# Toy camera quadcopter: product brief

**Who it is for**
- Beginners aged 14 and over who want live video on their phone without buying a hobby-grade aircraft.
- We are a consumer brand and have it made under contract: 100,000 a year. Returns and spare parts come to our own repair desk.

**What it is**
- A small four-rotor aircraft with a camera, flown by hand indoors and in calm, dry weather outdoors, 0 to 40 °C.

**Targets**
- Mass ready to fly, with camera and battery: 125 g.
- Hovering time: 0.13 h (just under 8 minutes) on about 15 W.
- Full thrust at least 1.25 times the weight, down to 3.5 V at the battery.
- Ships assembled: at most 360 × 360 × 130 mm.
- Lands on cut grass: 35 mm free under the body and camera.
- Drifting against a flat wall, the blades must not touch it.
- Survives drops of 1 m onto grass.
- If a blade is blocked, all rotors stop within 0.5 s.
- The pilot can tell front from rear at dusk.

**Must work with**
- Our charger: one 3.7 V lithium polymer cell with a BT2.0 two-pole plug.
- Our four-channel 2.4 GHz handset.
- Phones, over WiFi.

**Ownership and repair**
- Battery change without tools.
- Whatever breaks first in a crash can be replaced without opening the body.
- The camera comes off as one unit.

**Cost**
- At most 15 US dollars ex works with battery and camera, without handset and charger; about 60 dollars in the shop.

**Open**
- Layout, materials, processes and suppliers are the designer's choice.

## Design

## What 125 g, 3.7 V and eight minutes ask

My parts add up to an estimated 144 g, above the target, so I size for that: 1.41 N, or 0.35 N per rotor in hover. A 650 mAh cell holds 0.65 × 3.7 = 2.4 Wh. At 15 W that is 0.16 h, so 0.13 h uses 81 % of it.

The load cases are:
- full thrust, estimated at 2.4 N, or 0.6 N per rotor;
- a 1 m drop, 0.144 × 9.81 × 1 = 1.4 J;
- a push against a wall;
- a blocked blade.

Flight loads are small. Crashes decide which pieces must be replaceable.

## Large slow rotors on small cheap motors

| Choice | Taken | Alternative | Why it loses |
|---|---|---|---|
| Rotor | 140 mm, geared | 65 mm, direct | Ideal hover power goes with 1/diameter: 2.3 W per rotor against 1.1 W |
| Drive | One gear stage | 140 mm, direct | Hover needs 3.9 mN·m; the motor gives 0.69 × (2 − 0.15) = 1.3 mN·m at 2 A |
| Motor | Brushed, coreless, 8.5 × 20 mm | Brushless | Four three-phase bridges need 24 transistors against eight with brakes; the 15 dollar limit decides |
| Airframe | Two closed shells | Flat cross frame and canopy | Two FR4 bars of 226 × 15 × 1.6 mm add 20 g, and the wires still need a cover |
| Pod tops | Four separate covers | One top with the pods | Each motor hood has two side windows: eight slides in one large mould against two in a small one |

The rotors stand 160 mm apart, which leaves 20 mm between neighbouring blade circles. Over the guards the craft measures 160 + 2 × 80.6 = 321 mm.

## Torque and volts at each rotor

The gears have 11 and 64 teeth at module 0.3: ratio 5.82, centres 11.25 mm. I take 90 % efficiency.

| | Needed | Given |
|---|---|---|
| Hover, 4,600 rpm | 3.9 mN·m | 4.9 mN·m at 1.5 A |
| Full, 6,000 rpm | 6.7 mN·m | 6.7 mN·m at 2 A |

Full speed needs 2.52 V of back-EMF, 2 × 0.48 = 0.96 V in each motor circuit and 8.5 × 0.07 = 0.60 V in the supply, of which a main transistor, still to be added, takes 0.09 V. That is 4.1 V, so only a fresh cell reaches it. I estimate 2.1 N of thrust at 3.7 V and 1.9 N at 3.5 V.

The tooth force is 6.7 / 9.6 = 0.70 N, which small plastic teeth carry.

## Keeping an 11-tooth pinion in mesh

If the shells held motor and shaft separately, the gear centres would depend on several mouldings. One carrier therefore holds both: a socket for the motor and a tube for two bronze bushes, 25.9 mm apart between their middles. Glass-filled PP is stiff and takes up almost no water. I estimate that the carrier rocks at 400 Hz, against 100 Hz for the rotor at full speed; this is to be tested.

The teeth are thinned by 0.10 mm in all. Centres that close by 0.1 mm use up 2 × 0.1 × tan 20° = 0.07 mm of that.

Thrust lifts the shaft until the gear's hub runs on the lower bush; at rest the propeller's hub sits on the upper one. The end play is 0.4 mm. The pinion is 3 mm long and the gear 2.2 mm, so the gear keeps its full face in mesh at both ends of that travel.

A flat on the shaft drives the propeller, and a cross screw holds it on.

## Touching walls, grass and people

Each guard's rail has its outer face at 80.6 mm from the rotor axis, and the blade reaches 70 mm. The hooked rail ends stay 6 mm from the blade circle. Guards, legs and propellers are PP, which bends before it breaks.

The feet stand 82 mm below the seam and the camera's underside 39.3 mm, which leaves 42.7 mm for grass.

A blocked motor would draw 3.7 / 0.54 = 7 A. The processor holds each motor to 2 A, and stops all four when a driven rotor stays under 1,500 rpm for 0.2 s. Left to coast, the free rotors would turn for more than 0.5 s: at about 2.6 kg·mm² and 482 rad/s, 3.9 mN·m of drag takes 2.6 × 482 / 3.9 = 321 ms just to halve their speed. A brake transistor across each motor must therefore short it; the model has none yet.

At full speed, 628 rad/s, the short draws 2.52 / 0.48 = 5.3 A and brakes the rotor with 21 mN·m. The time constant is 2.6 × 628 / 21 = 78 ms. Below 18 rad/s the motor's own friction brakes harder than the short, so the rotor stands after 78 × ln(1 + 628 / 18) = 279 ms. The teeth carry 21 / 9.6 = 2.2 N, about 13 MPa at the pinion's tooth roots, a third of what damp PA6 bears. The stopping time and the pinion's grip on its shaft are to be tested.

## A battery bay the owner opens by finger

The cell, 42 × 25 × 8.2 mm, slides in from the rear under two rails that stand 9 mm over the tray's floor. A foam pad at the front takes up the length. The door's lower edge is its own latch spring. Lifted, it frees the door, and the pad pushes the cell out a little. The leads are long enough to join the BT2.0 plug outside the bay.

## Pieces and how they are made

At 100,000 a year, and four times that for arm pieces, moulds pay for themselves.

| Pieces | Material | Process | What it asks of the shape |
|---|---|---|---|
| Shells, cap, pod covers, tray, door, camera halves | ABS | Injection moulding | Main walls 0.9 to 0.95 mm (door 1.2 mm), drafted bosses |
| Propellers, guards, legs | PP | Injection moulding | Blade edges 0.75 mm |
| Carrier | PP-GF30 | Injection moulding | Motor seat and upper bush seat on one core |
| Gear; pinion | Acetal; PA6 | Injection moulding | Teeth and bore in one mould half |
| Lenses | Clear PS | Injection moulding | Gate on a hidden tab |
| Rotor shaft | Stainless steel 420 | Cold heading, drilling, hardening, grinding | Head and knurl larger than the journal |
| Boards | FR4 | Etching, soldering | 0.8 mm thick |

The lower shell is fed at its centre. Its pods end 128 mm away, 142 times the wall, so I don't go thinner to save mass.

Motors, bushes, cell, connectors, switch, WiFi board, lens module, aerials and screws are bought.

## Wires inside the arms

Each arm carries a motor pair and a light pair, both plugged into the flight board. Motor plugs are rated 3 A for 2 A; a brake's 5.3 A falls below 3 A in 78 × ln(5.3 / 3) = 44 ms. The slide switch carries only the 0.1 A logic and light supply; when it opens, the motor transistors turn off. A main transistor in the motors' supply, also missing so far, must do the same, as a motor transistor that fails shorted would otherwise keep its rotor running. The camera's lead plugs into the belly from outside.

## Assembly and service

1. Press the bushes into the carrier, the pinion onto the motor and the gear onto the shaft. Push the motor in from above and the shaft up from below.
2. Screw the battery tray under the lower shell. Fit lenses, light boards, flight board and switch board.
3. Set the four drives on their dowels and plug them in. Add the pod covers, then the upper shell with its cap, with screws from below.
4. Fit guards, propellers, camera and legs from outside.

A motor change means taking off that arm's propeller and all the legs, which hide four screws, and lifting the upper shell, because the pod covers lap under it.

## Check against the brief

| Target | Verdict |
|---|---|
| 125 g | Missed: about 144 g estimated, before the guards are stiffened. I see no cheap way to lose 19 g; will the buyer accept it, as thrust and hovering time are sized for it? |
| 0.13 h at 15 W | To be tested with the stiffer guards; 0.16 h from the full cell without their added grams |
| Thrust 1.25 × weight at 3.5 V | To be tested; 1.9 / 1.41 = 1.35 estimated, less what stiffer guards take |
| 360 × 360 × 130 mm | Met: 321 × 321 × 114.5 mm |
| 35 mm free below | Met: 42.7 mm |
| Blades clear of a flat wall | Missed: 10.6 mm clear while the rails keep their shape, but a bump at drifting speed can bend them |
| 1 m drop; 0 to 40 °C | Drop missed: the legs' pegs can bend before they let go; 0 to 40 °C is to be tested |
| Stop within 0.5 s | Missed as drawn, as the free rotors coast. With brakes to be tested: power is cut after 0.2 s and the brakes take 0.28 s from full speed, 0.48 s estimated in all |
| Front and rear at dusk | To be tested: red lights under the front arms, green under the rear |
| Charger | Met: 3.7 V cell, BT2.0 plug |
| Handset and phone link | To be tested |
| Battery without tools | Met: a finger lifts the latch with under 3 N, and the plug pulls out by hand |
| Crash parts from outside | To be tested: propellers and guards come off with one screw each and legs pull out, but drops must show that these break first |
| Camera as one unit | Met: two screws and a plug |
| 15 dollars | Not costed; brushed motors and shared arm moulds serve it, but a priced parts list, with the added transistors, must show it before release |

These weak spots remain:
- The slim guards yield at an estimated 3 N or less, and a few newtons sideways at its foot can bend or free a leg's pegs. So small a push lets the blades reach a hand or face: rail and spokes must be stiffened, at some cost in grams, for a bump at drifting speed. At 0.5 m/s one guard may have to take 0.5 × 0.144 × 0.5² = 0.018 J, which means 2 × 18 / 10.6 = 3.4 N even if it gives way by the whole 10.6 mm. Their sections are still to be worked out, as a push on the rail also lifts the spokes toward the blades; a faster bump can still bend them into the blades. The pegs must let go before they bend, as a 1 m drop stopped in 42.7 mm means at least 1.4 / 0.0427 = 33 N; their length, barbs and sockets are still to be worked out for that. With the legs off the camera lands first, so the drops must test that too.
- The pods are open below, so fibres can reach the gears. Flights over carpet and cut grass must show whether the openings need a screen.
- The battery connector is rated 9 A and sees 8.5 A at full throttle. Its heating is to be measured at 40 °C; if it runs too hot, the motors' 2 A limit must come down.
- If a motor transistor and the main transistor both fail shorted, that rotor runs on with the switch off, and only the battery plug stops it. The processor must therefore check them at every switch-on, and refuse to fly if either is shorted.
- If a motor transistor alone has failed shorted, the processor opens the main transistor and leaves the brakes off, so after a blocked blade the free rotors coast past 0.5 s. It must instead brake them as soon as it reads that the main transistor has opened.
- There are 48 screws to drive.

The model that follows has neither the stiffer guards nor the changed pegs yet, nor the brake and main transistors. All must be in it before release; the mass waits for the buyer's answer.

design.py (build123d, millimetres) builds the pieces and their assembly, and ends with product, the parts list, where each made piece names the folder of its shop programs. Its other words: bodies: what moves as one, the first standing still; joins: how the copies of a body hold; joints: a tree, each at 0 in the pose drawn; after: joints that move first; holds_by: the pair that keeps a setting, or hand, or load; flexible: thin and springy; stops: copies that meet at the end of a range; couples: gears, screws, belts and cables; cables: drawn only; order: each copy with the way it comes from, and how far; show: about six seconds of the product at work; in_place: wound, tied or threaded where it sits; limbs: a latch, tab or flap that bends as part of its piece; yearly: how many are made in a year; spec: the ratings, loads, sizes and flows of such a product; drives: what moves each axis; tools: tool points with their payload; balances: it walks, flies, swims or balances. Part 1 of 2:

FILE: design.py
"""Toy camera quadcopter with four geared rotors. The nose points along +x."""
import math
from functools import cache

from build123d import *


# Airframe pieces have z = 0 on the seam between the shells; an arm runs along +x of its own frame.
SEAM_HEIGHT = 82
ROTOR_PITCH = 160
ARM = ROTOR_PITCH / math.sqrt(2)
WALL, STOUT_WALL, POD_WALL, TRAY_WALL, LEG_WALL = 0.9, 1.1, 0.95, 0.95, 0.75
DRAFT = 0.6  # degrees, on bosses, ribs and cored holes
PLAY = 0.1
# name, angle of the arm, angle of the blades as drawn, hand (1: anticlockwise from above)
ROTORS = [("front left", 45, 12, -1), ("front right", 315, 149, 1), ("rear right", 225, 142, -1), ("rear left", 135, 87, 1)]
ARM_ANGLES = [rotor[1] for rotor in ROTORS]

# Arm: distance from the centre, half width on the seam, rise above it, drop below it
ARM_ROWS = [(9, 52, 15, 13.5), (14, 41, 15, 13.5), (19, 32, 15, 13.5), (24.7, 24.7, 14.9, 13.5), (30, 21.2, 14.6, 13.3),
            (36, 18.8, 14.2, 12.9), (44, 16.6, 13.5, 12.2), (54, 14.6, 12.6, 11.2), (66, 12.8, 11.5, 10.1),
            (80, 11.3, 10.2, 9.1), (94, 10.4, 9, 8.5), (106, 10.2, 8.3, 8.4)]
WAIST = ARM_ROWS[3][0] * math.sqrt(2)
FULLNESS = {1: 0.7, -1: 1.25}  # a ridged back and a full belly
COVER_SEAM = 82
RIB, RIB_HEIGHT = 0.9, 2.2
UPPER_RIB = 57
TONGUE_X, TONGUE_EAR = (74, 83.4), 1.2  # the pod cover laps under the upper shell and shares its screws
TABS, TAB_HEIGHT = (34, 53, 88), 2  # edge tabs that locate the upper shell and the pod cover
VENT_START, VENT_STEP, VENT_COUNT, VENT_SIZE = (13, 33.8), (3, 1.7), 4, (5, 1.3)
GILLS = [(59.5, 8.6, 5), (62.5, 8.2, 4), (65.3, 7.9, 3)]  # along, across, length
GILL_WIDTH, GILL_ANGLE = 1.1, 125

# Thread-forming screws, ST 1.4
SCREW, PILOT, CLEARANCE, HEAD_WELL = 1.4, 1.1, 1.6, 3.1
BOSS, WELL_BOSS = 3.2, 4.9
ROOT_SCREW, ROOT_JOINT = (40.5, 0), 2.5  # under the leg
ARM_SCREW, ARM_JOINT = (77, 7.2), -1
POD_SCREW = (97.5, 6.8)

# Cap
CAP_R, DECK_Z, CAP_TOP, CAP_EDGE = 28.5, 15.5, 27.5, 2.5
CAP_SCREW_R, CAP_PEG = 21, 1.8
DECK_WINDOW_R, DECK_SPOKE = (3, 26.6), 3.8

# Pod, about the rotor axis
POD_R, POD_NECK_R, POD_TOP, POD_BOTTOM, POD_TAPER = 14.5, 8, 9.5, -11, 7
POD_EDGE = 2.4
OPENING_R = (10.5, 3)
TOWER_R, TOWER_TOP, TOWER_STRETCH, TOWER_EDGE = 6.1, 19.5, 2.5, 3
TOWER_WINDOW = (0.8, 12, 3.2, 3.6)  # outboard of the motor axis, height, width, depth
TOWER_VENT = (2, 4, 1.4)  # in its top: inboard of the motor axis, length, width
FOOT_R, FOOT_TIP, FOOT_WIDTH = 12.2, -26.5, (21, 15)
FOOT_SLOTS, FOOT_SLOT_SIZE = (-16, -21), (8.5, 2)
FOOT_BACK, FOOT_LEAN = 5, 16  # the plane that blunts the foot's edges: outboard of the rotor axis at the pod's floor, degrees
LEDGE_ANGLES, KEEPER_ANGLES = (0, 95, -95), (0, 108, -108)  # ribs under and over the carrier's ring
DOWEL, DOWEL_R, DOWEL_L = 1.2, 11.5, 2  # on the two side ledges

# Drive: one spur stage
MODULE, PINION_TEETH, GEAR_TEETH, SHIFT = 0.3, 11, 64, 0.35
PINION_THINNING, GEAR_THINNING = 0.03, 0.07  # together the backlash, which outlasts 0.1 on the centres
CENTRES = MODULE * (PINION_TEETH + GEAR_TEETH) / 2
RATIO = GEAR_TEETH / PINION_TEETH
MOTOR_D, MOTOR_L, MOTOR_SHAFT, MOTOR_SHAFT_L, MOTOR_Z = 8.5, 20, 1, 4.6, -5.3  # 8520 coreless motor
PINION_Z, PINION_FACE = -9.9, 3
GEAR_Z, GEAR_FACE, GEAR_WEB, GEAR_RIM_R = -9.7, 2.2, 0.9, 8
GEAR_HUB, GEAR_HUB_Z = 4.6, (-10.4, -6.8)
GEAR_HOLES, GEAR_HOLE_R, GEAR_HOLE = 6, 5.2, 3
BORE, SHAFT, SHAFT_TOP = 2, 1.96, 30
SHAFT_HEAD, KNURL, KNURL_L = (3.2, 0.7), 2.2, 3.2  # the gear is pressed over the knurl until it seats on the head
BUSH_D, BUSH_L, BUSH_PROUD = 4, 2, 0.2  # oil-filled bush, 2 x 4 x 2
END_PLAY = 0.4  # shaft, gear hub, propeller hub, bushes and tube stray by 0.3 at worst, and the warm tube grows 0.03
BUSH_PRESS, GEAR_PRESS, PINION_PRESS, MOTOR_PRESS = 0.04, 0.03, 0.03, 0.09
MOTOR_RIBS, MOTOR_RELIEF = 3, 0.2  # the motor is gripped by ribs, between which its socket's wall springs
MOTOR_FLOAT = 0.2  # under the rib that keeps the motor in mesh
FRAME_Z, FRAME_R, FRAME_SPOKE, GUSSET_TOP = (-3, -2), (11, 12.6), 1.8, 4.5  # the carrier's spoked ring
TUBE_D, SOCKET_D, SOCKET_TOP = 5.6, 10.7, 2.5

# Propeller, from the top of its hub
PROP_TOP, PROP_R, HUB_D, HUB_L = 32.5, 70, 6, 11
CROSS_Z, CROSS_SCREW = -4.6, 1.2  # close under the blades, where the shaft is hardly bent
FLAT_Z, FLAT = -7, 0.7  # the shaft's flat clocks the hub, which seats on its shoulder
BLADE_SLOPE, BLADE_THICK = (0.21, 0.17), (1.2, 0.8)  # at the axis and at the tip
BLADE_CAMBER, BLADE_CROWN, BLADE_Z = 0.02, 5.5, -0.8
BLADE_EDGE, BLADE_ROUND = 0.75, 0.3  # the edges are as thin as PP fills, and rounded
BLADE_ROOT, BLADE_STEP = 8, 5  # the length over which the pitch grows; between sections
BLADE_PLAN = [(7.5, -5.5), (14.5, -14.2), (PROP_R, -5), (PROP_R, 5)]
BUSH_Z = (GEAR_HUB_Z[1] + END_PLAY, PROP_TOP - HUB_L)
TUBE_Z = (BUSH_Z[0] + BUSH_PROUD, BUSH_Z[1] - BUSH_PROUD)

# Guard, about the rotor axis
GUARD_R, GUARD_ANGLE, GUARD_HOOK, GUARD_WIDTH = 79.8, 45.5, 3, 1.6
GUARD_TOP, GUARD_HEIGHT, GUARD_END_HEIGHT = 29, 4.3, 2.9
SPOKE_WIDTH, SPOKE_DEPTH = (2.5, 1.9), (3.7, 2)  # at the hub and at the rail
SPOKE_ANGLE, SPOKE_ROOT_ANGLE, SPOKE_SECTIONS = 35, 76, 14
SPOKE_PATH = [(11.3, 11.5), (26, 11.6), (44, 11.9), (60, 12.7), (69, 15.4), (75.5, 20.8), (79.5, 26.9)]  # radius, height
GUARD_HUB_R, GUARD_HUB_H, GUARD_EYE, GUARD_EYE_H, GUARD_SCREW = (10.2, 12.4), 4, 6.2, 2.8, 7.4
GUARD_PEG, GUARD_PEG_AT = 1.8, (2.6, 8.4)

# Leg, in the arm's frame: height, outer edge, half width; then the arch of its inner edge
LEG_ROWS = [(-81, 76, 2.9), (-66, 71.8, 3), (-52, 67, 3.1), (-40, 62.3, 3.2), (-30, 57.8, 3.2), (-20, 53.3, 3.2), (-10, 49, 3.2)]
LEG_ARCH = [(69.7, -82), (64.8, -66), (58.3, -52), (50.5, -40), (41.5, -30.5), (31.5, -23.5)]
LEG_SEAT, LEG_SLOPE, LEG_PLATE = (31.5, -14.3), 6, 1.3
LEG_PEGS, LEG_PEG, LEG_PEG_L = (34.8, 46.2), 3, 6
LEG_SLIT, LEG_SLIT_L = (1, 1.5), 3.6  # width at the root and at the tips
LEG_BARB, LEG_BARB_L, LEG_BARB_WIDTH, LEG_BARB_ANGLE = 0.35, 1.6, 1.2, 50
SHOE_AT, SHOE_D, SHOE_H = 73, 11.5, 3

# Arm light
LENS_AT, LENS_SIZE, LENS_TOP = 76, (32, 8.6, 3), -5
LENS_TAB = (1.8, 3)  # at both ends: one is held down by the light board at its screw, the other by the carrier
LIGHT_SCREW, LIGHT_SPAN, LIGHT_WIDTH, LIGHT_PADS = 55.5, (53, 85), 8, (64, 1.8)
BOARD_T, STRIP_CORNER = 0.8, 1.5

# Battery bay
PLINTH_Z, PLINTH_SIZE = -14.5, (60, 30.6)
PLINTH_WINDOWS = [(-13.5, 0, 19, 20), (-19.3, 8, 7.4, 11.4), (15.5, 0, 23, 20)]  # x, y, length, width
RAIL_X, RAIL_Y, RAIL_HEIGHT, RAIL_RAMP = (-14, 26), 11.2, 2.3, 7  # 9 over the floor, along the cell's edges; its middle may swell to 11
SPRUE_HOLE = 4.5
TRAY_X, TRAY_WIDTH, TRAY_Z = (-25, 30), 29, -26.8
TRAY_FLOOR = TRAY_Z + TRAY_WALL
TRAY_WINDOW = (5.5, 42, 17)  # over the camera: x, length, width
TRAY_SCREW, TRAY_EAR, CAMERA_EARS = (21, 16.8), (4.4, 1.5), [(13, -15), (-15.5, 15)]
CATCH_X, CATCH_SIZE = -23.7, (2, 4.2)  # the latch's slot in the floor, which the cell slides over
CELL_SIZE, CELL_X = (42, 25, 8.2), 5.2  # 802540 pouch cell
CELL_BACK = CELL_X - CELL_SIZE[0] / 2
PULL_TAB, PULL_TAB_T = (20, 8.5, 9, 8), 0.1  # length stuck on the cell, reach behind it, height of its end, width
CELL_PAD, CELL_PAD_Z = (4, 10, 8), -19  # soft foam ahead of the cell, squeezed by 30 % with about 2 N; it laps over the cell's edge
BATTERY_PLUG_AT, BATTERY_SOCKET, BATTERY_GRIP = (-20.7, 2), (6.4, 6.5, 4.4), 4.5

# Battery door, which swings to the left, clear of the bay's mouth
DOOR_HINGE, DOOR_PIN, DOOR_KNUCKLE, DOOR_T, DOOR_GAP = (-26.9, 14.9), 1.6, 2.8, 1.2, 0.2
DOOR_FACE, DOOR_Z = TRAY_X[0] - PLAY / 2, (TRAY_FLOOR + DOOR_GAP, PLINTH_Z - DOOR_GAP)
DOOR_POST, DOOR_POST_SIZE = (-9.5, -20.5), (1.3, 4)  # the cell's stop: y and z; width and height
LATCH_Y, LATCH_T, LATCH_REACH = (-12, 2.5), 1.25, 3  # the door's lower edge is a wide spring, whose free end a finger lifts with under 3 N
LATCH_SLIT, LATCH_SLOPE_L = (1.5, 1), 6  # the room over its end and over its root; the length between them
LATCH_RIB = (2.4, 3.9)  # the rib that it stops on: how far it runs past the root, and the height of its top
LATCH_NOSE, LATCH_BARB, LATCH_PLAY = (4, 3), 0.55, 0.15  # length and width of its nose; how deep this catches in the slot
LATCH_TIP = 0.5  # the land over the nose's ramp, which finds the floor's edge even when the door hangs in its hinge's play

# Flight board and its sockets (x, y, turn)
BOARD_SIZE, BOARD_Z, BOARD_HOLE, BOARD_CORNER = (40, 43), -8.5, (16.5, 18), 3
EH = dict(pitch=2.5, size=(7.5, 3.8, 6), hole=1, offset=-0.3)  # JST EH, two poles; offset: of the body from the pins
PICO = dict(pitch=1.25, size=(4.25, 3.2, 4.2), hole=0.5, offset=0.45)  # Molex PicoBlade, two poles
GRIP, PLUG_GRIP = 1.2, 0.04  # how far a plug stands out of its socket; how tight it is in it
QUADRANTS = [(1, 1), (1, -1), (-1, -1), (-1, 1)]
MOTOR_SOCKETS = [(16.3 * sx, 11.1 * sy, 90 * sx) for sx, sy in QUADRANTS]
LIGHT_SOCKETS = [(16.8 * sx, 4 * sy, 90 * sx) for sx, sy in QUADRANTS]
SWITCH_SOCKET = (-9.5, 18.3, 0)
BELLY_WINDOWS, BELLY_WINDOW = [(7, -18.3), (-1.6, -18.3)], (5.4, 4)
BELLY_SOCKETS = [(x, y + PICO["offset"], 0) for x, y in BELLY_WINDOWS]
BATTERY_PADS, AERIAL_PAD = [(-11.8, 2.3), (-11.8, -2.3)], (10.5, 19)
THIN_WIRE, THICK_WIRE = 0.8, 1.3  # 26 and 22 AWG
THIN_HOLE, THICK_HOLE = 0.6, 1.15  # for soldered wires
STAKING = (4, 1.4)  # width, height
WHIP = (14, 17.5, 3)  # the radio's quarter-wave wire: height, reach, bend

# Power switch, in the rear wall
SWITCH_X, SWITCH_Z, SWITCH_BODY, SWITCH_TRAVEL = -29.3, -4.6, (4.4, 8.6, 4.2), 2  # SK12D07
SWITCH_BOARD_X, SWITCH_BOARD_WIDTH, SWITCH_SCREW, SWITCH_PADS = (-31.6, -22.3), 20, (-25.5, 7.6), (-24.3, 1.8)
KNOB, SWITCH_HOLE = (5.3, 2, 2), 0.8
SWITCH_LUGS, SWITCH_LUG_HOLE = 8.2, 1.2  # the frame's two mounting lugs

# Camera, from its own seam
CAMERA_X, CAMERA_WIDTH, CAMERA_TOP, CAMERA_BOTTOM, CAMERA_CORNER, CAMERA_EDGE = (-21, 32), 23, 6, -6.5, 4, 2.4
CAMERA_Z = TRAY_Z - CAMERA_TOP
CAMERA_SLOTS = [(-3.5, 8.5, 1.9), (4.8, 8.5, 1.9), (13.1, 8.5, 1.9), (28, 7.6, 1.7), (-16.3, 7, 3.6)]  # x, length, width
CAMERA_SCREWS = [(-13, 6), (17.5, -6)]
WIFI_X, WIFI_WIDTH, WIFI_Z = (-15, 21), 19, -1
BARREL_D, BARREL_L, BEZEL_D, BEZEL_L, IMAGER = 6, 3.2, 9, 1.5, (4, 8)
AERIAL_X, AERIAL_AT, AERIAL_D, AERIAL_EYE = (-4, 31), (13.3, -3), 3, (5.5, 9)
LEAD_NOTCH_X, COAX_NOTCH_X = 25, -9.5

STANDING = (Align.CENTER, Align.CENTER, Align.MIN)


def tan(degrees):
    return math.tan(math.radians(degrees))


def polar(radius, degrees):
    return radius * math.cos(math.radians(degrees)), radius * math.sin(math.radians(degrees))


def both(x, y):
    return [(x, y), (x, -y)]


def post(at, root, tip, d, draft=DRAFT):
    """A boss or a cored hole along z, d across at its tip and wider toward its root."""
    way = 1 if tip > root else -1
    return Solid.make_cone(d / 2 + abs(tip - root) * tan(draft), d / 2, abs(tip - root), Plane((*tuple(at)[:2], root), z_dir=(0, 0, way)))


def dowel(at, root, tip, d, lead=0.3):
    """A post with a lead-in at its tip."""
    shoulder = tip - math.copysign(lead, tip - root)
    return post(at, root, shoulder, d).fuse(post(at, shoulder, tip, d - 2 * lead, 45))


def slab(x0, x1):
    """The part of an arm's room between two stations."""
    return Solid.make_box(x1 - x0, 40, 40, Plane((x0, -20, -20)))


def rib(at, root, tip, length, turn=0, thick=RIB):
    """A drafted rib along z, with its length along x before it is turned."""
    grow = 2 * abs(tip - root) * tan(DRAFT)
    with BuildPart() as blade:
        for z, more in ((root, grow), (tip, 0)):
            with BuildSketch(Plane.XY.offset(z)), Locations(at):
                Rectangle(length + more, thick + more, rotation=turn)
        loft(ruled=True)
    return blade.part


def pear(big, small, x=0):
    """The outline round a rotor axis at x and the motor inboard of it."""
    angle = 90 + math.degrees(math.asin((big - small) / CENTRES))
    (ax, ay), (bx, by) = polar(big, angle), polar(small, angle)
    with BuildSketch() as outline:
        with BuildLine():
            ThreePointArc((x + ax, -ay), (x + big, 0), (x + ax, ay))
            ThreePointArc((x + bx - CENTRES, by), (x - CENTRES - small, 0), (x + bx - CENTRES, -by))
            for side in (1, -1):
                Line((x + ax, side * ay), (x + bx - CENTRES, side * by))
        make_face()
    return outline.sketch


def four_arms(sector):
    """One arm's sector repeated round the centre."""
    first, *others = [sector.rotate(Axis.Z, angle) for angle in ARM_ANGLES]
    return first.fuse(*others)


def arm_row(x):
    """Half width, rise, drop and the outline's slope at x along the arm."""
    a, b = next((a, b) for a, b in zip(ARM_ROWS, ARM_ROWS[1:]) if x <= b[0])
    t = (x - a[0]) / (b[0] - a[0])
    return *(p + t * (q - p) for p, q in zip(a[1:], b[1:])), (b[1] - a[1]) / (b[0] - a[0])


def arm_section(x, side, inset):
    """The arm's upper (1) or lower (-1) section, inset from the skin; it starts just past the seam."""
    half, rise, drop, _ = arm_row(x)
    slope = (arm_row(max(x - 2, ARM_ROWS[0][0]))[3] + arm_row(min(x + 2, ARM_ROWS[-1][0]))[3]) / 2
    past, full = 0.3 + 0.3 * inset, FULLNESS[side]
    half, high = half - inset * math.hypot(1, slope), (rise if side > 0 else drop) - 1.02 * inset + past
    points = [(half, 0), (0.97 * half, full * high), (0, (8 - 4 * full) / 3 * high), (-0.97 * half, full * high), (-half, 0)]
    with BuildSketch(Plane.YZ.offset(x)) as section:
        with BuildLine():
            curve = Bezier(*[(y, side * (z - past)) for y, z in points])
            Line(curve @ 1, curve @ 0)
        make_face()
    return section.sketch


@cache
def arm_body(side, inset=0.0):
    """Half an arm, lofted and mitred to its quarter of the X."""
    with BuildPart() as arm:
        loft([arm_section(row[0], side, inset) for row in ARM_ROWS])
        for way in (1, -1):
            split(bisect_by=Plane((0, 0, 0), z_dir=(1, way, 0)))
    return arm.part


def arm_rib(x, side):
    """A low rib that follows the inside of the arm."""
    with BuildPart() as band:
        extrude(arm_section(x, side, WALL / 2), RIB, both=True)
        extrude(arm_section(x, side, WALL + RIB_HEIGHT), RIB, both=True, mode=Mode.SUBTRACT)
        add(rib((x, 0), side * DECK_Z, side * 2, 50, 90), mode=Mode.INTERSECT)
    return band.part


@cache
def pod_body(side, inset=0.0):
    """Half a pod at the arm's end."""
    past, high = 0.6 + 0.3 * inset, (POD_TOP if side > 0 else -POD_BOTTOM) - inset
    grow = past * tan(POD_TAPER) - inset
    with BuildPart() as pod:
        with BuildSketch(Plane.XY.offset(-past)):
            add(pear(POD_R + grow, POD_NECK_R + grow, ARM))
        extrude(amount=high + past, taper=POD_TAPER)
        fillet(pod.edges().group_by(Axis.Z)[-1], POD_EDGE - inset)
    return pod.part if side > 0 else pod.part.mirror(Plane.XY)


@cache
def tower_body(inset=0.0):
    """The hood over the motor and its leads."""
    with BuildPart() as tower:
        with BuildSketch(Plane.XY.offset(3 - inset)), Locations((ARM - CENTRES - TOWER_STRETCH / 2, 0)):
            SlotCenterToCenter(TOWER_STRETCH, 2 * (TOWER_R - inset))
        extrude(amount=TOWER_TOP - 3, taper=1.5)
        fillet(tower.edges().group_by(Axis.Z)[-1], TOWER_EDGE - inset)
    return tower.part


def drum_body(inset=0.0):
    """The round seat of the cap."""
    return post((0, 0), 2 - inset, DECK_Z - inset, 2 * (CAP_R - inset), 1).rotate(Axis.Z, 180)


def plinth_body(inset=0.0):
    """The flat under the belly that takes the battery tray."""
    with BuildPart() as plinth:
        with BuildSketch(Plane.XY.offset(PLINTH_Z + inset)):
            RectangleRounded(PLINTH_SIZE[0] - 2 * inset, PLINTH_SIZE[1] - 2 * inset, 2.5 - inset)
        extrude(amount=9, taper=-1.5)
    return plinth.part


def shell_screws():
    """Each screw of one arm: where it stands, and the height at which the lower boss ends."""
    return [(ROOT_SCREW, ROOT_JOINT), *[(at, ARM_JOINT) for at in both(*ARM_SCREW)], *[(at, FRAME_Z[0]) for at in both(*POD_SCREW)]]


def dowel_places():
    return [polar(DOWEL_R, angle) for angle in LEDGE_ANGLES[1:]]


def leg_seat():
    return Plane((LEG_SEAT[0], 0, LEG_SEAT[1]), x_dir=(1, 0, tan(LEG_SLOPE)), z_dir=(-tan(LEG_SLOPE), 0, 1))


def peg_top(x):
    return LEG_SEAT[1] + (x - LEG_SEAT[0]) * tan(LEG_SLOPE) + LEG_PEG_L


def lens_plug(grow=0.0):
    """The drafted outline of the lens."""
    length, width, corner = LENS_SIZE
    with BuildPart() as plug:
        with BuildSketch(Plane.XY.offset(LENS_TOP)), Locations((LENS_AT, 0)):
            RectangleRounded(length + 2 * grow, width + 2 * grow, corner + grow)
        extrude(amount=-7, taper=1.5)
    return plug.part


def foot_slot_cutter():
    with BuildPart() as slots:
        with BuildSketch(Plane.YZ.offset(ARM + 8)), Locations([(0, z) for z in FOOT_SLOTS]):
            SlotOverall(*FOOT_SLOT_SIZE)
        extrude(amount=8)
    return slots.part


def pod_foot():
    """The curved bumper under the pod's outer end."""
    root = POD_BOTTOM + 1.5
    with BuildPart() as foot:
        with BuildSketch(Plane.YZ.offset(ARM)) as face:
            Polygon((-FOOT_WIDTH[0] / 2, root), (-FOOT_WIDTH[1] / 2, FOOT_TIP), (FOOT_WIDTH[1] / 2, FOOT_TIP), (FOOT_WIDTH[0] / 2, root), align=None)
            fillet(face.vertices().group_by(Axis.Y)[0], 4)
        extrude(amount=POD_R)
        add(post((ARM, 0), root + 1, FOOT_TIP - 1, 2 * FOOT_R - 0.3, 1), mode=Mode.INTERSECT)
        add(post((ARM, 0), FOOT_TIP - 1, root + 1, 2 * OPENING_R[0] + 0.3, 1), mode=Mode.SUBTRACT)
        split(bisect_by=Plane((ARM + FOOT_BACK, 0, POD_BOTTOM), z_dir=(1, 0, tan(FOOT_LEAN))))
        add(foot_slot_cutter(), mode=Mode.SUBTRACT)
    return foot.part


@cache
def make_upper_shell():
    screws = shell_screws()[:3]
    with BuildPart() as bosses:
        add(post(ROOT_SCREW, DECK_Z, ROOT_JOINT, BOSS))
        add([dowel(at, DECK_Z, ARM_JOINT + TONGUE_EAR, BOSS) for at in both(*ARM_SCREW)])
        add(arm_body(1, WALL / 2) + Solid.make_box(COVER_SEAM, 20, 4, Plane((0, -10, -2))), mode=Mode.INTERSECT)
        add([post(at, joint, joint + 6, PILOT - 0.1) for at, joint in screws], mode=Mode.SUBTRACT)
    with BuildPart() as arm:
        add([arm_body(1), drum_body()])
        for way in (1, -1):
            split(bisect_by=Plane((0, 0, 0), z_dir=(1, way, 0)))
        split(bisect_by=Plane.XY)
        split(bisect_by=Plane.YZ.offset(COVER_SEAM), keep=Keep.BOTTOM)
        for room in (drum_body(WALL), arm_body(1, WALL)):
            add(room, mode=Mode.SUBTRACT)
        add([bosses.part, arm_rib(UPPER_RIB, 1)])
    with BuildPart() as openings:
        with BuildSketch(Plane.XY.offset(DECK_Z)):  # windows and the cap's holes
            Circle(DECK_WINDOW_R[1])
            Circle(DECK_WINDOW_R[0], mode=Mode.SUBTRACT)
            for turn in (0, 90):
                Rectangle(2 * CAP_R, DECK_SPOKE, rotation=turn, mode=Mode.SUBTRACT)
            with Locations(both(0, CAP_SCREW_R)):
                Circle(CLEARANCE / 2)
            with GridLocations(2 * CAP_SCREW_R, 0, 2, 1):
                Circle(CAP_PEG / 2 + PLAY)
        extrude(amount=-2 * WALL)
        with BuildSketch():  # vents on both flanks
            with Locations([(sx * (VENT_START[0] + k * VENT_STEP[0]), sy * (VENT_START[1] + k * VENT_STEP[1]))
                            for sx, sy in QUADRANTS for k in range(VENT_COUNT)]):
                SlotOverall(*VENT_SIZE, rotation=90)
        extrude(amount=DECK_Z)
    with BuildPart() as shell:
        add(four_arms(arm.part))
        add(openings.part, mode=Mode.SUBTRACT)
    return shell.part


@cache
def lower_arm():
    """A quarter of the lower shell: arm, pod, leg seat and all that stands in them."""
    with BuildPart() as tabs:  # they follow the wall above, which leans in and so leads onto them
        add([rib(at, -0.3, TAB_HEIGHT, 2.4, 90, RIB - 0.08) for x in TABS for at in both(x, arm_row(x)[0] - 1.6)])
        add(arm_body(1, WALL + PLAY), mode=Mode.INTERSECT)
    with BuildPart() as inner:  # bosses, sockets, ledges and dowels
        add([post(at, PLINTH_Z, joint, WELL_BOSS) for at, joint in shell_screws()])
        add([post((x, 0), PLINTH_Z, peg_top(x), LEG_PEG + 2 * STOUT_WALL - 0.1) for x in LEG_PEGS])
        add(post((LIGHT_SCREW, 0), PLINTH_Z, LENS_TOP, BOSS))
        add([rib((LENS_AT + way * (LENS_SIZE[0] / 2 + 1), 0), PLINTH_Z, LENS_TOP - WALL, 4, 90, 1.4) for way in (1, -1)])
        add([rib(Vector(ARM, 0) + polar(FRAME_R[0] + 2, angle), POD_BOTTOM, FRAME_Z[0], 3.6, angle) for angle in LEDGE_ANGLES])
        for x, y in dowel_places():
            add([post((ARM + x, y), POD_BOTTOM, FRAME_Z[0], DOWEL + 0.5), dowel((ARM + x, y), FRAME_Z[0], FRAME_Z[0] + DOWEL_L, DOWEL - 0.04)])
        add([rib(at, PLINTH_Z, 0, 3.6, 90) for x in TABS for at in both(x, arm_row(x)[0] - 1.2)])
        above = Solid.make_box(20, 10, 5, Plane((ROOT_SCREW[0] - 10, -5, -1)))
        add(arm_body(-1, WALL / 2) + [pod_body(-1, WALL / 2), above], mode=Mode.INTERSECT)
        add(tabs.part)
    with BuildPart() as pad:
        with BuildSketch(leg_seat()), Locations((9.5, 0)):
            RectangleRounded(19, 2 * LEG_ROWS[-1][2] + 0.6, 2.5)
        extrude(amount=1.8, dir=(0, 0, 1))
    with BuildPart() as openings:
        add([post(at, PLINTH_Z - 1, joint - WALL, HEAD_WELL) for at, joint in shell_screws()])
        add([post(at, joint - 2 * WALL, joint + WALL, CLEARANCE) for at, joint in shell_screws()])
        add([post((x, 0), PLINTH_Z - 1, peg_top(x) + 0.5, LEG_PEG + PLAY / 2, 1) for x in LEG_PEGS])
        add([post((LIGHT_SCREW, 0), LENS_TOP, LENS_TOP - 4.4, PILOT - 0.1), lens_plug(PLAY)])
        with BuildSketch(Plane.XY.offset(POD_BOTTOM)):
            add(pear(*OPENING_R, ARM))
        extrude(amount=2)
        with BuildSketch(Plane.XY.offset(PLINTH_Z)):
            for x, y, length in GILLS:
                for way in (1, -1):
                    with Locations((x, way * y)):
                        SlotOverall(length, GILL_WIDTH, rotation=way * GILL_ANGLE)
        extrude(amount=12)
    with BuildPart() as arm:
        add([arm_body(-1), pod_body(-1), pad.part, pod_foot()])
        add([arm_body(-1, WALL), pod_body(-1, WALL + 0.01)], mode=Mode.SUBTRACT)
        split(bisect_by=Plane.XY, keep=Keep.BOTTOM)
        add(inner.part)
        add(openings.part, mode=Mode.SUBTRACT)
    return arm.part


def tray_screw_places():
    return [(sx * TRAY_SCREW[0], sy * TRAY_SCREW[1]) for sx, sy in QUADRANTS]


@cache
def make_lower_shell():
    posts = [((sx * BOARD_HOLE[0], sy * BOARD_HOLE[1]), PLINTH_Z + 1.6, BOARD_Z) for sx, sy in QUADRANTS]
    posts += [(at, PLINTH_Z + WALL / 2, SWITCH_Z - BOARD_T) for at in both(*SWITCH_SCREW)]
    with BuildPart() as plinth:
        add(plinth_body())
        add([arm_body(-1, WALL / 2).rotate(Axis.Z, angle) for angle in ARM_ANGLES], mode=Mode.SUBTRACT)
    with BuildPart() as openings:
        add([post(at, PLINTH_Z, PLINTH_Z + 4.2, PILOT - 0.05) for at in tray_screw_places()])
        add([post(at, top, top - 3.9, PILOT - 0.1) for at, _, top in posts])
        add(post(DOOR_HINGE, PLINTH_Z, PLINTH_Z + 2.2, DOOR_PIN + 2 * PLAY))
        with BuildSketch(Plane.XY.offset(PLINTH_Z)):
            for x, y, length, width in PLINTH_WINDOWS:
                with Locations((x, y)):
                    RectangleRounded(length, width, 1.5)
            Circle(SPRUE_HOLE / 2)
            with Locations(BELLY_WINDOWS):
                RectangleRounded(*BELLY_WINDOW, 0.4)
        extrude(amount=4)
        add(rib((-WAIST, 0), 1, SWITCH_Z + 0.8, 5, 0, KNOB[1] + SWITCH_TRAVEL + 0.8))  # the knob's notch
    with BuildPart() as shell:
        add([four_arms(lower_arm()), plinth.part])
        add(plinth_body(WALL), mode=Mode.SUBTRACT)
        add([post(at, PLINTH_Z + 1.5, z, BOSS) for at in tray_screw_places() for z in (PLINTH_Z, PLINTH_Z + 5.2)] + [post(*place, BOSS) for place in posts])
        add([post(DOOR_HINGE, PLINTH_Z + 1.5, z, DOOR_PIN + 2) for z in (PLINTH_Z, PLINTH_Z + 3.2)])
        add(openings.part, mode=Mode.SUBTRACT)
        for y in (RAIL_Y, -RAIL_Y):
            with BuildSketch(Plane.XZ.offset(y)):
                low, high = PLINTH_Z - RAIL_HEIGHT, PLINTH_Z + WALL / 2
                Polygon((RAIL_X[0], high), (RAIL_X[0], PLINTH_Z), (RAIL_X[0] + RAIL_RAMP, low), (RAIL_X[1], low), (RAIL_X[1], high), align=None)
            extrude(amount=RIB / 2, both=True)
    return shell.part


def tower_window_cutter():
    x, z, width, depth = TOWER_WINDOW
    with BuildPart() as window:
        with BuildSketch(Plane.XZ), Locations((ARM - CENTRES + x, z)):
            RectangleRounded(width, depth, 1)
        extrude(amount=POD_R, both=True)
    return window.part


def cover_tongue():
    """The lap under the upper shell, with two wells into which that shell's bosses are screwed down."""
    with BuildPart() as wells:
        for x, y in both(*ARM_SCREW):
            add([post((x, y), DECK_Z, ARM_JOINT, WELL_BOSS + 0.1), rib((x, y + math.copysign(2.4, y)), DECK_Z, 0, 2, 90, BOSS)])
        add(arm_body(1, 1.5 * WALL + PLAY) + Solid.make_box(COVER_SEAM, 19.6, 1.1, Plane((0, -9.8, ARM_JOINT))), mode=Mode.INTERSECT)
    with BuildPart() as tongue:
        add([arm_body(1, WALL + PLAY) & slab(TONGUE_X[0], COVER_SEAM + 2 * PLAY), arm_body(1, WALL / 2) & slab(COVER_SEAM + 2 * PLAY, TONGUE_X[1])])
        split(bisect_by=Plane.XY)
        add(arm_body(1, 2 * WALL + PLAY), mode=Mode.SUBTRACT)
        add(wells.part)
        for at in both(*ARM_SCREW):
            add([post(at, DECK_Z, ARM_JOINT + TONGUE_EAR, BOSS + 1.5 * PLAY), post(at, ARM_JOINT - WALL, DECK_Z, CLEARANCE, 0.1)], mode=Mode.SUBTRACT)
    return tongue.part


@cache
def make_pod_cover():
    with BuildPart() as inner:  # bosses, and ribs that hold the carrier down
        for at in both(*POD_SCREW):
            add(post(at, POD_TOP, FRAME_Z[1], BOSS))
        add(post((ARM + GUARD_SCREW, 0), POD_TOP, POD_TOP - 4.5, BOSS))
        for angle in KEEPER_ANGLES:
            x, y = polar(FRAME_R[0] + 1.6, angle)
            add(rib((ARM + x, y), POD_TOP, FRAME_Z[1], 3.2, angle, STOUT_WALL))
        below = post((ARM, 0), 0.5, FRAME_Z[0], 2 * FRAME_R[1] + 0.6).fuse(Solid.make_box(6, 18, 4, Plane((POD_SCREW[0] - 3, -9, FRAME_Z[0]))))
        add(arm_body(1, WALL / 2).fuse(pod_body(1, WALL / 2)).split(Plane.XY.offset(0.2)).fuse(below), mode=Mode.INTERSECT)
    with BuildPart() as keeper:
        add(rib((ARM - CENTRES + MOTOR_D / 2, 0), TOWER_TOP, MOTOR_Z + MOTOR_L + MOTOR_FLOAT, 4.5, 0, STOUT_WALL))
        add(tower_body(WALL / 2), mode=Mode.INTERSECT)
    with BuildPart() as cover:
        add([arm_body(1), pod_body(1), tower_body()])
        split(bisect_by=Plane.XY)
        split(bisect_by=Plane.YZ.offset(COVER_SEAM + 2 * PLAY))
        for room in (tower_body(POD_WALL), pod_body(1, POD_WALL), arm_body(1, WALL)):
            add(room, mode=Mode.SUBTRACT)
        add([inner.part, keeper.part, cover_tongue()])
        for at in both(*POD_SCREW):
            add(post(at, FRAME_Z[1], FRAME_Z[1] + 5, PILOT - 0.1), mode=Mode.SUBTRACT)
        add(post((ARM + GUARD_SCREW, 0), POD_TOP, POD_TOP - 5, PILOT - 0.1), mode=Mode.SUBTRACT)
        with Locations((ARM, 0, POD_TOP)):  # the cover is centred on the carrier's tube, and steadies it
            Cylinder(TUBE_D / 2 + (TUBE_Z[1] - POD_TOP + POD_WALL) * tan(DRAFT) + PLAY / 2, 3 * WALL, mode=Mode.SUBTRACT)
            with Locations(both(*GUARD_PEG_AT)):
                Cylinder(GUARD_PEG / 2 + PLAY / 2, 3 * WALL, mode=Mode.SUBTRACT)
        add(tower_window_cutter(), mode=Mode.SUBTRACT)
        with BuildSketch(Plane.XY.offset(TOWER_TOP)), Locations((ARM - CENTRES - TOWER_VENT[0], 0)):
            SlotOverall(*TOWER_VENT[1:], rotation=90)
        extrude(amount=-2 * WALL, mode=Mode.SUBTRACT)
    return cover.part


def cap_body(inset=0.0):
    with BuildPart() as cap:
        add(post((0, 0), DECK_Z - inset, CAP_TOP - inset, 2 * (CAP_R - 0.2 - inset), 1))
        fillet(cap.edges().group_by(Axis.Z)[-1], CAP_EDGE - inset)
    return cap.part


def make_cap():
    with BuildPart() as cap:
        add(cap_body())
        add(cap_body(WALL), mode=Mode.SUBTRACT)
        for at in both(0, CAP_SCREW_R):
            add(post(at, CAP_TOP - WALL / 2, DECK_Z, BOSS))
            add(post(at, DECK_Z, DECK_Z + 5.5, PILOT - 0.1), mode=Mode.SUBTRACT)
        for way in (1, -1):  # locating pegs
            add(post((way * CAP_SCREW_R, 0), CAP_TOP - WALL / 2, DECK_Z - 2, CAP_PEG - 0.04))
    return cap.part


def make_lens():
    with BuildPart() as hollow:
        add(lens_plug(-WALL))
        add(arm_body(-1, WALL - 0.3), mode=Mode.INTERSECT)
    with BuildPart() as lens:
        add(lens_plug())
        add(arm_body(-1, -0.3), mode=Mode.INTERSECT)
        with Locations((LENS_AT, 0, LENS_TOP - WALL)):  # end tabs
            Box(LENS_SIZE[0] + 2 * LENS_TAB[0], LENS_TAB[1], WALL, align=STANDING)
        add(hollow.part, mode=Mode.SUBTRACT)
    return lens.part


def gusset(angle):
    """A rib on a spoke, from the lower half of the tube down to the ring."""
    with BuildPart() as blade:
        add(rib((FRAME_R[0] / 2, 0), FRAME_Z[1] - 0.2, GUSSET_TOP, FRAME_R[0] - 2, thick=STOUT_WALL))
        slope = (GUSSET_TOP - FRAME_Z[1]) / (FRAME_R[0] - 1 - TUBE_D / 2)
        split(bisect_by=Plane((FRAME_R[0] - 1, 0, FRAME_Z[1]), z_dir=(-slope, 0, -1)))
    return blade.part.rotate(Axis.Z, angle)


def motor_seat():
    """The room for the 8520 motor: three ribs grip it over the socket's whole depth."""
    r = (MOTOR_D - MOTOR_PRESS) / 2
    with BuildPart() as seat:
        add(post((0, 0), SOCKET_TOP, MOTOR_Z, 2 * (r + MOTOR_RELIEF)))
        with PolarLocations(r, MOTOR_RIBS):
            Box(1, 1, 2 * MOTOR_L, mode=Mode.SUBTRACT)
        with BuildSketch(Plane.XZ):
            Polygon((0, MOTOR_Z - 1), (r - 0.9, MOTOR_Z - 1), (r - 0.9, MOTOR_Z), (r, MOTOR_Z), (r, SOCKET_TOP - 0.8), (r + 0.22, SOCKET_TOP), (0, SOCKET_TOP), align=None)
        revolve(axis=Axis.Z)
    return seat.part


def make_carrier():
    low, high = FRAME_Z
    motor, ear = (-CENTRES, 0), (POD_SCREW[0] - ARM, POD_SCREW[1])
    toe = (LENS_AT + LENS_SIZE[0] / 2 - ARM, -CENTRES - MOTOR_D / 2)
    with BuildPart() as carrier:
        with BuildSketch(Plane.XY.offset(low)):
            Circle(FRAME_R[1])
            Circle(FRAME_R[0], mode=Mode.SUBTRACT)
            for angle in (*LEDGE_ANGLES, 180):
                Rectangle(FRAME_R[0] + 0.5, FRAME_SPOKE, rotation=angle, align=(Align.MIN, Align.CENTER))
            for at in both(*ear):
                SlotArc(Edge.make_line(motor, at), BOSS + 0.2)
            with Locations(both(*ear)):
                Circle(CLEARANCE / 2, mode=Mode.SUBTRACT)
            with Locations(dowel_places()):
                Circle(DOWEL / 2 + 1)
                Circle((DOWEL + PLAY) / 2, mode=Mode.SUBTRACT)
        extrude(amount=high - low)
        middle = (low + high) / 2
        for at, d, ends in (((0, 0), TUBE_D, TUBE_Z), (motor, SOCKET_D, (MOTOR_Z - 1, SOCKET_TOP))):
            wide = d / 2 + (ends[1] - middle) * tan(DRAFT)
            with BuildSketch(Plane.XZ.shift_origin((at[0], 0, 0))):
                Polygon((0, ends[0]), (wide - 0.1, ends[0]), (wide, middle), (d / 2, ends[1]), (0, ends[1]), align=None)
            revolve(axis=Axis((*at, 0), (0, 0, 1)))
        add([rib((-CENTRES / 2 + 0.8, 0), middle, SOCKET_TOP - 0.2, 5, thick=STOUT_WALL), *[gusset(angle) for angle in LEDGE_ANGLES]])
        add([rib((sum(toe) / 2, 0), middle, z, toe[1] - toe[0], thick=STOUT_WALL) for z in (LENS_TOP, high)])  # on the lens's tab
        with BuildSketch(Plane.XZ):  # the bushes' seats, with lead-ins
            r, seat = BUSH_D / 2 - BUSH_PRESS / 2, BUSH_L - BUSH_PROUD
            Polygon((0, TUBE_Z[0]), (r + 0.15, TUBE_Z[0]), (r, TUBE_Z[0] + 0.3), (r, TUBE_Z[0] + seat), (r - 0.55, TUBE_Z[0] + seat), (r - 0.33, TUBE_Z[1] - seat),
                    (r, TUBE_Z[1] - seat), (r, TUBE_Z[1] - 0.3), (r + 0.15, TUBE_Z[1]), (0, TUBE_Z[1]), align=None)
        revolve(axis=Axis.Z, mode=Mode.SUBTRACT)
        with Locations(motor):
            add(motor_seat(), mode=Mode.SUBTRACT)
    return carrier.part


def gear_outline(teeth, shift, thinning):
    """Involute teeth of 20 degrees; one tooth points along +x."""
    pitch = MODULE * teeth / 2
    base, root, tip = pitch * math.cos(math.radians(20)), pitch - MODULE * (1.35 - shift), pitch + MODULE * (0.95 + shift)
    involute = lambda r: math.degrees(math.tan(a := math.acos(min(base / r, 1))) - a)
    half = lambda r: math.degrees((MODULE * (math.pi / 2 + 2 * shift * tan(20)) - thinning) / (2 * pitch)) + involute(pitch) - involute(r)
    start = max(base, root)
    radii = [start, (start + tip) / 2, tip]
    with BuildSketch() as outline:
        with BuildLine():
            for k in range(teeth):
                at = 360 * k / teeth
                for way in (-1, 1):
                    ThreePointArc(*[polar(r, at + way * half(r)) for r in radii])
                    if root < base:
                        Line(polar(root, at + way * half(base)), polar(base, at + way * half(base)))
                Line(polar(tip, at - half(tip)), polar(tip, at + half(tip)))
                Line(polar(root, at + half(start)), polar(root, at + 360 / teeth - half(start)))
        make_face()
    return outline.sketch


def make_main_gear():
    middle = GEAR_Z + GEAR_FACE / 2
    with BuildPart() as gear:
        extrude(Pos(0, 0, GEAR_Z) * gear_outline(GEAR_TEETH, -SHIFT, GEAR_THINNING), GEAR_FACE, dir=(0, 0, 1))
        for way in (1, -1):
            add(post((0, 0), middle + way * GEAR_FACE, middle + way * GEAR_WEB / 2, 2 * GEAR_RIM_R, 3), mode=Mode.SUBTRACT)
        for end in GEAR_HUB_Z:
            add(post((0, 0), middle, end, GEAR_HUB))
        with Locations((0, 0, middle)):
            with PolarLocations(GEAR_HOLE_R, GEAR_HOLES):
                Hole(GEAR_HOLE / 2)
            Hole((KNURL - GEAR_PRESS) / 2)
        chamfer(gear.edges().group_by(Axis.Z)[0].sort_by(SortBy.RADIUS)[0], 0.25)
    return gear.part


def make_pinion():
    with BuildPart() as pinion:
        extrude(Pos(0, 0, PINION_Z) * gear_outline(PINION_TEETH, SHIFT, PINION_THINNING), PINION_FACE, dir=(0, 0, 1))
        with Locations((0, 0, PINION_Z + PINION_FACE)):
            CounterSinkHole((MOTOR_SHAFT - PINION_PRESS) / 2, MOTOR_SHAFT / 2 + 0.1, counter_sink_angle=60)
    return pinion.part


def make_rotor_shaft():
    seat, r = GEAR_HUB_Z[0], SHAFT / 2
    with BuildPart() as shaft:
        with BuildSketch(Plane.XZ):
            Polygon((0, seat - SHAFT_HEAD[1]), (SHAFT_HEAD[0] / 2 - 0.2, seat - SHAFT_HEAD[1]), (SHAFT_HEAD[0] / 2, seat - SHAFT_HEAD[1] + 0.2), (SHAFT_HEAD[0] / 2, seat),
                    (KNURL / 2, seat), (KNURL / 2, seat + KNURL_L), (r, seat + KNURL_L), (r, SHAFT_TOP - 0.3), (r - 0.3, SHAFT_TOP), (0, SHAFT_TOP), align=None)
        revolve(axis=Axis.Z)
        with Locations((0, -FLAT, PROP_TOP + FLAT_Z)):
            Box(2 * SHAFT, SHAFT, HUB_L, align=(Align.CENTER, Align.MAX, Align.MIN), mode=Mode.SUBTRACT)
        with Locations(Plane.XZ * Pos(0, PROP_TOP + CROSS_Z)):
            Hole((CROSS_SCREW + 0.05) / 2)
    return shaft.part


def blade_form(lower=0.0, face=False, half=16, reach=PROP_R + BLADE_STEP):
    """All that lies under the blades' cambered back, or under their face, from tip to tip. The section thins from its crown to both edges."""
    with BuildPart() as form:
        for x in range(-reach, reach + 1, BLADE_STEP):
            twist, out = math.tanh(x / BLADE_ROOT), abs(x) / PROP_R
            slope, thick = (root + out * (tip - root) for root, tip in (BLADE_SLOPE, BLADE_THICK))
            crown = -BLADE_CROWN * twist * (1 - out)
            thinning = (thick - BLADE_EDGE) / (BLADE_PLAN[-1][1] + 1.1 * BLADE_CROWN * (1 - out)) ** 2
            a, b, c = (BLADE_Z - lower + twist * slope * y - BLADE_CAMBER * y * y - face * (thick - thinning * (y - crown) ** 2) for y in (-half, 0, half))
            with BuildSketch(Plane.YZ.offset(x)):
                with BuildLine():
                    Bezier((-half, a), (0, 2 * b - (a + c) / 2), (half, c))
                    Polyline((half, c), (half, -3 * HUB_L), (-half, -3 * HUB_L), (-half, a))
                make_face()
        loft()
    return form.part


def hub_bore():
    """Round below, with a lead-in, and D-shaped from the shaft's shoulder up."""
    with BuildPart() as bore:
        with BuildSketch(Plane.XZ):
            Polygon((0, -HUB_L), (BORE / 2 + 0.3, -HUB_L), (BORE / 2, 0.5 - HUB_L), (BORE / 2, 0), (0, 0), align=None)
        revolve(axis=Axis.Z)
        with Locations((0, -FLAT - 0.03, FLAT_Z)):
            Box(2 * BORE, BORE, HUB_L, align=(Align.CENTER, Align.MAX, Align.MIN), mode=Mode.SUBTRACT)
    return bore.part


def cross_holes():
    """The cross screw's seat, and its pilot through both walls of the hub."""
    with BuildPart() as holes:
        with Locations(Plane.XZ * Pos(0, CROSS_Z)):
            Cylinder(0.8 * CROSS_SCREW / 2, 2 * HUB_D)
            with Locations((0, 0, HUB_D / 2 - 0.5)):
                Cylinder(CROSS_SCREW + 0.1, HUB_D / 2 + 0.5, align=STANDING)
    return holes.part


@cache
def make_propeller_ccw():
    with BuildPart() as propeller:
        add(blade_form())
        with BuildSketch(Plane.XY.offset(-HUB_L)) as plan:
            Polygon(*BLADE_PLAN, *[(-x, -y) for x, y in BLADE_PLAN], align=None)
            fillet(plan.vertices(), 2.5)
        extrude(amount=HUB_L + 2, mode=Mode.INTERSECT)
        add(blade_form(face=True), mode=Mode.SUBTRACT)
        fillet(propeller.faces().sort_by(SortBy.AREA)[-2:].edges(), BLADE_ROUND)
        add(post((0, 0), 0, -HUB_L, HUB_D - 0.2))
        add([hub_bore(), cross_holes()], mode=Mode.SUBTRACT)
    return propeller.part


def make_propeller_cw():
    with BuildPart() as propeller:
        add(mirror(make_propeller_ccw(), Plane.YZ, mode=Mode.PRIVATE))
    return propeller.part


def spoke_points(way):
    """Points of the middle (0) or an outer (1, -1) spoke, which runs straight in plan."""
    a, b = Vector(polar(SPOKE_PATH[0][0], way * SPOKE_ROOT_ANGLE)), Vector(polar(SPOKE_PATH[-1][0], way * SPOKE_ANGLE))
    along = (b - a).normalized()
    foot = a - along * a.dot(along)
    return [foot + along * math.sqrt(r * r - foot.length ** 2) + Vector(0, 0, z) for r, z in SPOKE_PATH]


def spoke(way):
    """An oval spoke, deepest at the hub."""
    path = Edge.make_spline(spoke_points(way))
    with BuildPart() as bar:
        for k in range(SPOKE_SECTIONS + 1):
            t = k / SPOKE_SECTIONS
            with BuildSketch(Plane(path @ t, x_dir=(path % t).cross(Vector(0, 0, 1)), z_dir=path % t)):
                width, depth = (hub + t * (rail - hub) for hub, rail in (SPOKE_WIDTH, SPOKE_DEPTH))
                Ellipse(depth / 2, width / 2, rotation=90)
        loft()
    return bar.part


def make_guard():
    with BuildPart() as rail:
        with BuildSketch(Plane.XY.offset(GUARD_TOP)):
            with BuildLine() as middle:
                CenterArc((0, 0), GUARD_R, -GUARD_ANGLE, 2 * GUARD_ANGLE)
                for way in (1, -1):
                    Line(polar(GUARD_R, way * GUARD_ANGLE), polar(GUARD_R - GUARD_HOOK, way * GUARD_ANGLE))
                fillet([v for v in middle.vertices() if Vector(v).length > GUARD_R - 1], 1.8)
                offset(amount=GUARD_WIDTH / 2)
            make_face()
        extrude(amount=-GUARD_HEIGHT - 1)
        fillet(rail.edges().group_by(Axis.Z)[-1], 0.6)
        rise = (GUARD_HEIGHT - GUARD_END_HEIGHT) / (GUARD_R - polar(GUARD_R, GUARD_ANGLE)[0])
        split(bisect_by=Plane((GUARD_R, 0, GUARD_TOP - GUARD_HEIGHT), z_dir=(rise, 0, 1)))
    with BuildPart() as guard:
        with BuildSketch(Plane.XY.offset(POD_TOP)):
            SlotArc(Edge.make_circle(sum(GUARD_HUB_R) / 2, start_angle=-SPOKE_ROOT_ANGLE - 8, end_angle=SPOKE_ROOT_ANGLE + 8), GUARD_HUB_R[1] - GUARD_HUB_R[0])
        extrude(amount=GUARD_HUB_H)
        with BuildSketch(Plane.XY.offset(POD_TOP)):
            with Locations((GUARD_SCREW, 0)):
                Circle(GUARD_EYE / 2)
            for x, y in both(*GUARD_PEG_AT):
                SlotArc(Edge.make_line((GUARD_SCREW - 1.5, 0.2 * y), (x, y)), 1.3)
                with Locations((x, y)):
                    Circle(GUARD_PEG / 2 + 0.9)
        extrude(amount=GUARD_EYE_H)
        for way in (0, 1, -1):
            add(spoke(way))
        add(rail.part)
        for at in both(*GUARD_PEG_AT):
            add(post(at, POD_TOP + 1, POD_TOP - 2.5, GUARD_PEG - 0.06))
        with Locations((GUARD_SCREW, 0, POD_TOP + GUARD_EYE_H)):
            CounterBoreHole(CLEARANCE / 2, HEAD_WELL / 2 + 0.3, GUARD_EYE_H - 1.5)
    return guard.part


def leg_body(inset=0.0, back=26):
    """The leg's round outer edge, with flanks that open inboard."""
    with BuildPart() as body:
        for z, nose, half in LEG_ROWS:
            x, r = nose - half, half - inset
            wide = r + (x - back) * tan(DRAFT)
            with BuildSketch(Plane.XY.offset(z)):
                with BuildLine():
                    Polyline((x, r), (back, wide), (back, -wide), (x, -r))
                    ThreePointArc((x, -r), (nose - 1.1 * inset, 0), (x, r))
                make_face()
        loft()
    return body.part


def leg_channel():
    with BuildPart() as channel:
        add(leg_body(LEG_WALL, 5))
        split(bisect_by=leg_seat().offset(-LEG_PLATE), keep=Keep.BOTTOM)
        split(bisect_by=Plane((SHOE_AT, 0, SHOE_H + 0.7 - SEAM_HEIGHT), z_dir=(-tan(LEG_SLOPE + 2), 0, 1)))
    return channel.part


def snap_peg():
    """A split peg. Its round barbs catch at z = 0, over the rim of the socket, on ramps that let go at a firm pull; the slit widens so that the tips don't meet."""
    r, (root, tip) = LEG_PEG / 2, LEG_SLIT
    rise = LEG_BARB / tan(LEG_BARB_ANGLE)
    with BuildPart() as peg:
        with BuildSketch(Plane.XZ):
            Polygon((0, -rise), (r - LEG_BARB, -rise), (r + LEG_BARB, rise), (r + LEG_BARB, rise + 0.2), (r - 0.2, LEG_BARB_L), (0, LEG_BARB_L), align=None)
        revolve(axis=Axis.Z)
        Box(2 * LEG_PEG, LEG_BARB_WIDTH, 2 * LEG_PEG, mode=Mode.INTERSECT)
        with Locations((0, 0, -PLAY / 2)):
            Cylinder(r, LEG_PEG_L + 0.5, align=(Align.CENTER, Align.CENTER, Align.MAX))
        with BuildSketch(Plane.XZ) as slit:
            Polygon((-tip / 2, LEG_BARB_L), (-root / 2, -LEG_SLIT_L), (root / 2, -LEG_SLIT_L), (tip / 2, LEG_BARB_L), align=None)
            fillet(slit.vertices().group_by(Axis.Y)[0], 0.4)
        extrude(amount=LEG_PEG, both=True, mode=Mode.SUBTRACT)
    return peg.part


def make_leg():
    with BuildPart() as leg:
        add(leg_body())
        with BuildSketch(Plane.XZ):
            with BuildLine():
                arch = Spline(*LEG_ARCH)
                Polyline(arch @ 1, (LEG_SEAT[0], 0), (0, 0), (0, -SEAM_HEIGHT), arch @ 0)
            make_face()
        extrude(amount=10, both=True, mode=Mode.SUBTRACT)
        split(bisect_by=leg_seat(), keep=Keep.BOTTOM)
        add(leg_channel(), mode=Mode.SUBTRACT)
        with BuildSketch(Plane.XZ.shift_origin((SHOE_AT, 0, -SEAM_HEIGHT))) as shoe:
            Polygon((0, 0), (SHOE_D / 2, 0.3), (SHOE_D / 2, SHOE_H - 0.9), (0, SHOE_H), align=None)
            fillet(shoe.vertices().group_by(Axis.X)[-1], 0.7)
        revolve(axis=Axis((SHOE_AT, 0, 0), (0, 0, 1)))
        with Locations([(x, 0, peg_top(x)) for x in LEG_PEGS]):
            add(snap_peg())
    return leg.part


def tray_body(inset=0.0):
    """The tray's outside or its room; both run on past the open rear end."""
    with BuildPart() as body:
        with BuildSketch(Plane.XY.offset(PLINTH_Z + inset)), Locations((TRAY_X[1] - inset, 0)):
            RectangleRounded(70, TRAY_WIDTH - 2 * inset, 2 - inset, align=(Align.MAX, Align.CENTER))
        extrude(amount=TRAY_Z - PLINTH_Z, taper=1)
    return body.part

def tray_mouth():
    return Plane((TRAY_X[0], 0, TRAY_Z), z_dir=(1, 0, -tan(DRAFT)))


def make_battery_tray():
    with BuildPart() as tray:
        add(tray_body())
        add([post(at, PLINTH_Z, TRAY_Z, BOSS) for at in CAMERA_EARS])
        with BuildSketch(Plane.XY.offset(PLINTH_Z)):  # ears, screwed from outside
            with GridLocations(2 * TRAY_SCREW[0], 0, 2, 1):
                SlotCenterToCenter(2 * TRAY_SCREW[1], TRAY_EAR[0], rotation=90)
            with Locations(tray_screw_places()):
                Circle(CLEARANCE / 2, mode=Mode.SUBTRACT)
        extrude(amount=-TRAY_EAR[1])
        add([post(at, TRAY_Z, TRAY_Z + 7, PILOT - 0.1) for at in CAMERA_EARS], mode=Mode.SUBTRACT)
        add(tray_body(TRAY_WALL), mode=Mode.SUBTRACT)
        split(bisect_by=tray_mouth())
        with BuildSketch(Plane.XY.offset(TRAY_Z)):
            with Locations((TRAY_WINDOW[0], 0)):
                RectangleRounded(*TRAY_WINDOW[1:], 2)
            with Locations((CATCH_X, LATCH_Y[0] + LATCH_NOSE[1] / 2)):
                RectangleRounded(*CATCH_SIZE, 0.3, align=(Align.MIN, Align.CENTER))
        extrude(amount=TRAY_WALL, mode=Mode.SUBTRACT)
        with BuildSketch(Plane.XY.offset(TRAY_Z)), Locations(DOOR_HINGE):  # the door's lower bearing
            r = TRAY_X[0] - DOOR_HINGE[0]
            Circle(r)
            Polygon((r, 0), polar(r, 215), (2 * r, -6.8), (2 * r, -1), (r, -1), align=None)
            Circle(DOOR_PIN / 2 + PLAY, mode=Mode.SUBTRACT)
        extrude(amount=TRAY_WALL)
    return tray.part


def make_door():
    (low, high), (end, root), hinge_y = DOOR_Z, LATCH_Y, DOOR_HINGE[1]
    back, top = Plane.YZ.offset(DOOR_FACE - DOOR_T), low + LATCH_T
    edge, slit_top = PLAY - TRAY_WIDTH / 2, top + LATCH_SLIT[0]
    with BuildPart() as door:
        with BuildSketch(back):  # the plate shuts on the end of the tray's right wall
            Polygon((hinge_y, low), (hinge_y, high), (edge, high), (edge, slit_top), (end, slit_top), (end, low), align=None)
        extrude(amount=DOOR_T)
        with BuildSketch(back), Locations((end, low)):
            Rectangle(root + LATCH_RIB[0] - end, LATCH_RIB[1], align=(Align.MIN, Align.MIN))
        extrude(amount=-LATCH_REACH)
        with BuildSketch(back) as slit:
            Polygon((end, top), (root, top), (root, top + LATCH_SLIT[1]), (end + LATCH_SLOPE_L, top + LATCH_SLIT[1]), (end, slit_top), align=None)
            fillet(slit.vertices().group_by(Axis.X)[-1], 0.45)
        extrude(amount=LATCH_REACH, both=True, mode=Mode.SUBTRACT)
        with BuildSketch(Plane.XZ.offset(-end)):  # the nose and its barb
            catch, deep, tip = CATCH_X + LATCH_PLAY, TRAY_FLOOR - LATCH_BARB, DOOR_FACE + LATCH_NOSE[0]
            Polygon((DOOR_FACE, top), (DOOR_FACE, low), (catch, low), (catch, deep), (catch + 0.3, deep), (tip, top - LATCH_TIP), (tip, top), align=None)
        extrude(amount=-LATCH_NOSE[1])
        with BuildSketch(Plane.YZ.offset(DOOR_FACE)), Locations(DOOR_POST):
            Rectangle(*DOOR_POST_SIZE)
        extrude(amount=CELL_BACK - DOOR_FACE, taper=DRAFT)
        with BuildSketch(Plane.XY.offset(low)), Locations(DOOR_HINGE):
            Circle(DOOR_KNUCKLE / 2)
            Rectangle(DOOR_KNUCKLE / 2, DOOR_KNUCKLE / 2, align=(Align.MIN, Align.MAX))
        extrude(amount=high - low)
        add([dowel(DOOR_HINGE, z, z + way * (TRAY_WALL + DOOR_GAP), DOOR_PIN) for z, way in zip(DOOR_Z, (-1, 1))])
    return door.part


def camera_body(side, inset=0.0):
    high = (CAMERA_TOP if side > 0 else -CAMERA_BOTTOM) - inset
    with BuildPart() as body:
        with BuildSketch(Plane.XY.offset(-inset)), Locations((sum(CAMERA_X) / 2, 0)):
            RectangleRounded(CAMERA_X[1] - CAMERA_X[0] - 2 * inset, CAMERA_WIDTH - 2 * inset, CAMERA_CORNER - inset)
        extrude(amount=high + inset, taper=1.5)
        fillet(body.edges().group_by(Axis.Z)[-1], CAMERA_EDGE - inset)
    return body.part if side > 0 else body.part.mirror(Plane.XY)


def camera_ports(grow=0.0):
    """The round ways through the seam, for the lens barrel, the lead and the coax."""
    with BuildPart() as ports:
        with Locations(Plane.YZ.offset(CAMERA_X[1])):
            Cylinder(BARREL_D / 2 + PLAY + grow, 6)
        for x, way, d in ((LEAD_NOTCH_X, -1, 2 * THIN_WIRE), (COAX_NOTCH_X, 1, 1.2)):  # the halves close on the lead
            with Locations(Plane.XZ.offset(-way * CAMERA_WIDTH / 2) * Pos(x, 0)):
                Cylinder(d / 2 + grow, 3)
    return ports.part
